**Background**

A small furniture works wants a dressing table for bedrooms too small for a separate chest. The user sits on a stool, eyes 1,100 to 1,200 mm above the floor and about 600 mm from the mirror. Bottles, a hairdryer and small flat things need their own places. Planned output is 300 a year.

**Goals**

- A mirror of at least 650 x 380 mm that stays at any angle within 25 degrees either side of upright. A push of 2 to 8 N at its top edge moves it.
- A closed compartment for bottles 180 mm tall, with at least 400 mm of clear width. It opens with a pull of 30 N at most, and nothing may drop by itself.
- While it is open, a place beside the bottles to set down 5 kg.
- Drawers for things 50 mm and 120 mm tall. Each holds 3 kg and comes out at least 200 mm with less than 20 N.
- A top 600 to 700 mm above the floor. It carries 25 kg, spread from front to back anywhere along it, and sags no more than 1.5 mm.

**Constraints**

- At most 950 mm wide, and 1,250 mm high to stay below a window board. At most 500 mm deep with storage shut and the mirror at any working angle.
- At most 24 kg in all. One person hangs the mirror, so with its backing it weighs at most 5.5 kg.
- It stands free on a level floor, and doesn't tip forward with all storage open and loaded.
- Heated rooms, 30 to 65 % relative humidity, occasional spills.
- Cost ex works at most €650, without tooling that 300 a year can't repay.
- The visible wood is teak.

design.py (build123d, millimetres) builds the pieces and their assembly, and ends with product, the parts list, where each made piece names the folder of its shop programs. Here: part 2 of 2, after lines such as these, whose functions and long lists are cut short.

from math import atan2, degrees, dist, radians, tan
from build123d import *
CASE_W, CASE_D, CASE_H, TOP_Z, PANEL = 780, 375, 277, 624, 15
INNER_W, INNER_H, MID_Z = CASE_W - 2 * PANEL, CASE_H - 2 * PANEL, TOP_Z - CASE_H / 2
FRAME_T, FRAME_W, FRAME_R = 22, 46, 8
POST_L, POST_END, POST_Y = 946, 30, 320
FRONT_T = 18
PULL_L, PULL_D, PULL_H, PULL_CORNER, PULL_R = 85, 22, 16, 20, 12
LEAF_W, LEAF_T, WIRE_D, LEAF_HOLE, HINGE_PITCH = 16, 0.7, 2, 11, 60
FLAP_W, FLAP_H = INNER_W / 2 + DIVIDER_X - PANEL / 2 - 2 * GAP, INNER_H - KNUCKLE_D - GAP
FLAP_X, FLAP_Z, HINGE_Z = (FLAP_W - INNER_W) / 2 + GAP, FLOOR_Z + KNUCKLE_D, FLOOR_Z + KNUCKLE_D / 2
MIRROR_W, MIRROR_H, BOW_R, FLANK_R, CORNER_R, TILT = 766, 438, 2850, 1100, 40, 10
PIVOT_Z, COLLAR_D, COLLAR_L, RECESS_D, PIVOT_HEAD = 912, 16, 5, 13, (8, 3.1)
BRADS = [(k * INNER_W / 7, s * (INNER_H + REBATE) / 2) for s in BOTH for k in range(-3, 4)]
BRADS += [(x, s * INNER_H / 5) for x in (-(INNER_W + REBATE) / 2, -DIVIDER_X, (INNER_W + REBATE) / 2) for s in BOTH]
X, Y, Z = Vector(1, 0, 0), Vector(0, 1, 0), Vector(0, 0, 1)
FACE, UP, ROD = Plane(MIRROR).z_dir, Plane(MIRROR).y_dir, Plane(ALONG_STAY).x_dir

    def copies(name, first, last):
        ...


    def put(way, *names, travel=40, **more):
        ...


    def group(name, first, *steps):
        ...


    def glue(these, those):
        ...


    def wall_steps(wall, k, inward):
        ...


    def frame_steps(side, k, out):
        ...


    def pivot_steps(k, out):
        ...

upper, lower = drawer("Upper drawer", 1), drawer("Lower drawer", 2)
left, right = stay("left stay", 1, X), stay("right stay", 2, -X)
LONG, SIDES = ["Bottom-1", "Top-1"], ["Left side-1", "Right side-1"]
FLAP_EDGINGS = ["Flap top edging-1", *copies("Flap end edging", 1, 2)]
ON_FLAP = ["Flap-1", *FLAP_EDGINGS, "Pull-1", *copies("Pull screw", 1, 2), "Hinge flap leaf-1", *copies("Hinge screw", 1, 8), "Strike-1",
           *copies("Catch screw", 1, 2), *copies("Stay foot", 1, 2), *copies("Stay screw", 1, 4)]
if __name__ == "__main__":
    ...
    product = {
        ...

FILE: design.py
        "joins": [
            *glue(LONG, [*SIDES, "Divider-1"]),
            *glue(["Back-1"], [*LONG, *SIDES, "Divider-1"]),
            *glue(["Bottom-1"], ["Long lipping-1", *copies("Case dowel", 1, 3)]),
            *glue(["Top-1"], ["Long lipping-2", *copies("Case dowel", 4, 6)]),
            *glue(["Left side-1"], ["Side lipping-1"]),
            *glue(["Right side-1"], ["Side lipping-2", *copies("Runner", 3, 4)]),
            *glue(["Divider-1"], ["Divider lipping-1", *copies("Runner", 1, 2), *copies("Case dowel", 1, 6)]),
            *glue(["Left post-1"], ["Left leg-1"]), *glue(["Left post-1", "Left leg-1"], copies("Leg dowel", 1, 2)),
            *glue(["Right post-1"], ["Right leg-1"]), *glue(["Right post-1", "Right leg-1"], copies("Leg dowel", 3, 4)),
            *glue(["Flap-1"], FLAP_EDGINGS), *glue(["Mirror board-1"], copies("Mirror edging", 1, 2)),
            *[[f"Pivot stud-{k}", f"Pivot bracket-{k}", "press"] for k in (1, 2)],
            left["join"], right["join"], *upper["joins"], *lower["joins"],
        ],
        "joints": [
            # The mirror turns right over. Both pivots hold it, of which one is named
            {"name": "tilt", "type": "hinge", "on": "case", "moves": "mirror", "at": [0, POST_Y, PIVOT_Z], "axis": X,
             "holds_by": ["Friction washer-1", "Pivot stud-1"]},
            # The catch holds the flap shut, and the stays' brakes wherever else it is left.
            {"name": "flap", "type": "hinge", "on": "case", "moves": "flap", "at": [FLAP_X, 0, HINGE_Z], "axis": X, "range": [0, 90],
             "holds_by": ["Magnetic catch-1", "Strike-1"]},
            *left["joints"], *right["joints"], upper["joint"], lower["joint"],
        ],
        "loops": [left["loop"], right["loop"]],
        "stops": [
            {"joint": "flap", "at": 0, "between": ["Strike-1", "Magnetic catch-1"]},
            left["stop"], right["stop"], upper["stop"], lower["stop"],
        ],
        "order": [
            {"put": ["Bottom-1"]},
            put(Z, *copies("Case dowel", 1, 3)),
            wall_steps("Divider", 1, X), put(Z, "@Divider"),
            put(Z, *copies("Case dowel", 4, 6)),
            put(Z, "Left side-1"),
            wall_steps("Right side", 2, -X), put(Z, "@Right side"),
            put(Z, "Top-1"),
            put(-Y, *copies("Long lipping", 1, 2)),
            put(-Y, *copies("Side lipping", 1, 2), "Divider lipping-1"),
            # The frame screws run in by hand and are tightened with a hex key.
            *frame_steps("Left", 1, -X), *frame_steps("Right", 2, X),
            # The case leaf is swung open, not slid aside, while the screws go in
            group("flap", "Flap-1", put(-X, "Flap end edging-1"), put(X, "Flap end edging-2"), put(Z, "Flap top edging-1"),
                  put(-Y, "Pull-1"), put(Y, *copies("Pull screw", 1, 2)), put(Y, "Strike-1"), put(Y, *copies("Catch screw", 1, 2)),
                  put(-Z, "Hinge flap leaf-1", "Hinge case leaf-1"), put(-Z, *copies("Hinge screw", 1, 8), aside={"Hinge case leaf-1": -Y * 2 * LEAF_W}),
                  *left["on flap"], *right["on flap"]),
            put(-Z, "Magnetic catch-1"), put(-Z, *copies("Catch screw", 3, 4)),
            # The flap lies open, not slid aside or shut, while the hinge and the stays' guides are screwed on
            put(-Y, "@flap", travel=CASE_D), put(Z, *copies("Hinge screw", 9, 16), aside=dict.fromkeys(ON_FLAP, -Y * FLAP_H)),
            left["on wall"], right["on wall"],
            put(Y, "Back-1"), put(Y, *copies("Brad", 1, len(BRADS))),
            *upper["steps"], *lower["steps"],
            *pivot_steps(1, -X), *pivot_steps(2, X),
            # The brackets are turned level, so that the board lies on them and the glass on the board
            group("board", "Mirror board-1", put(UP, "Mirror edging-1", travel=MIRROR_H), put(-UP, "Mirror edging-2", travel=MIRROR_H)),
            put(FACE, "@board"), put(-FACE, *copies("Bracket screw", 1, 4)),
            group("glass", "Mirror glass-1", put(FACE, *copies("Cushion", 1, 4)), put(-FACE, *copies("Cushion", 5, 8))),
            put(FACE, "@glass"), put(FACE, *copies("Mirror screw", 1, 4)), put(FACE, *copies("Cap", 1, 4)),
        ],
        "show": [
            {"move": {"tilt": 35}, "seconds": 1},
            {"move": {"tilt": -15}, "seconds": 1},
            {"move": {"flap": 90}, "seconds": 1.5},
            {"move": {"Upper drawer": 140, "Lower drawer": 230}, "seconds": 1.5},
            {"move": {"tilt": 0, "flap": 0, "Upper drawer": 0, "Lower drawer": 0}, "seconds": 1.5},
        ],
        "carries": [{"on": ["Top-1"], "newtons": 250}, {"on": ["Drawer bottom-1"], "newtons": 30}, {"on": ["Drawer bottom-2"], "newtons": 30}],
        "spec": {"size": [CASE_W + 2 * FRAME_T, CASE_D + PULL_D, PIVOT_Z + MIRROR_H / 2], "grams": 21500,
                 # 5 kg on the open flap, given square to the flap as it stands shut
                 "loads": [{"on": "Flap-1", "newtons": 50, "way": -Y, "at": [FLAP_X, FRONT_T, MID_Z]}]},
    }
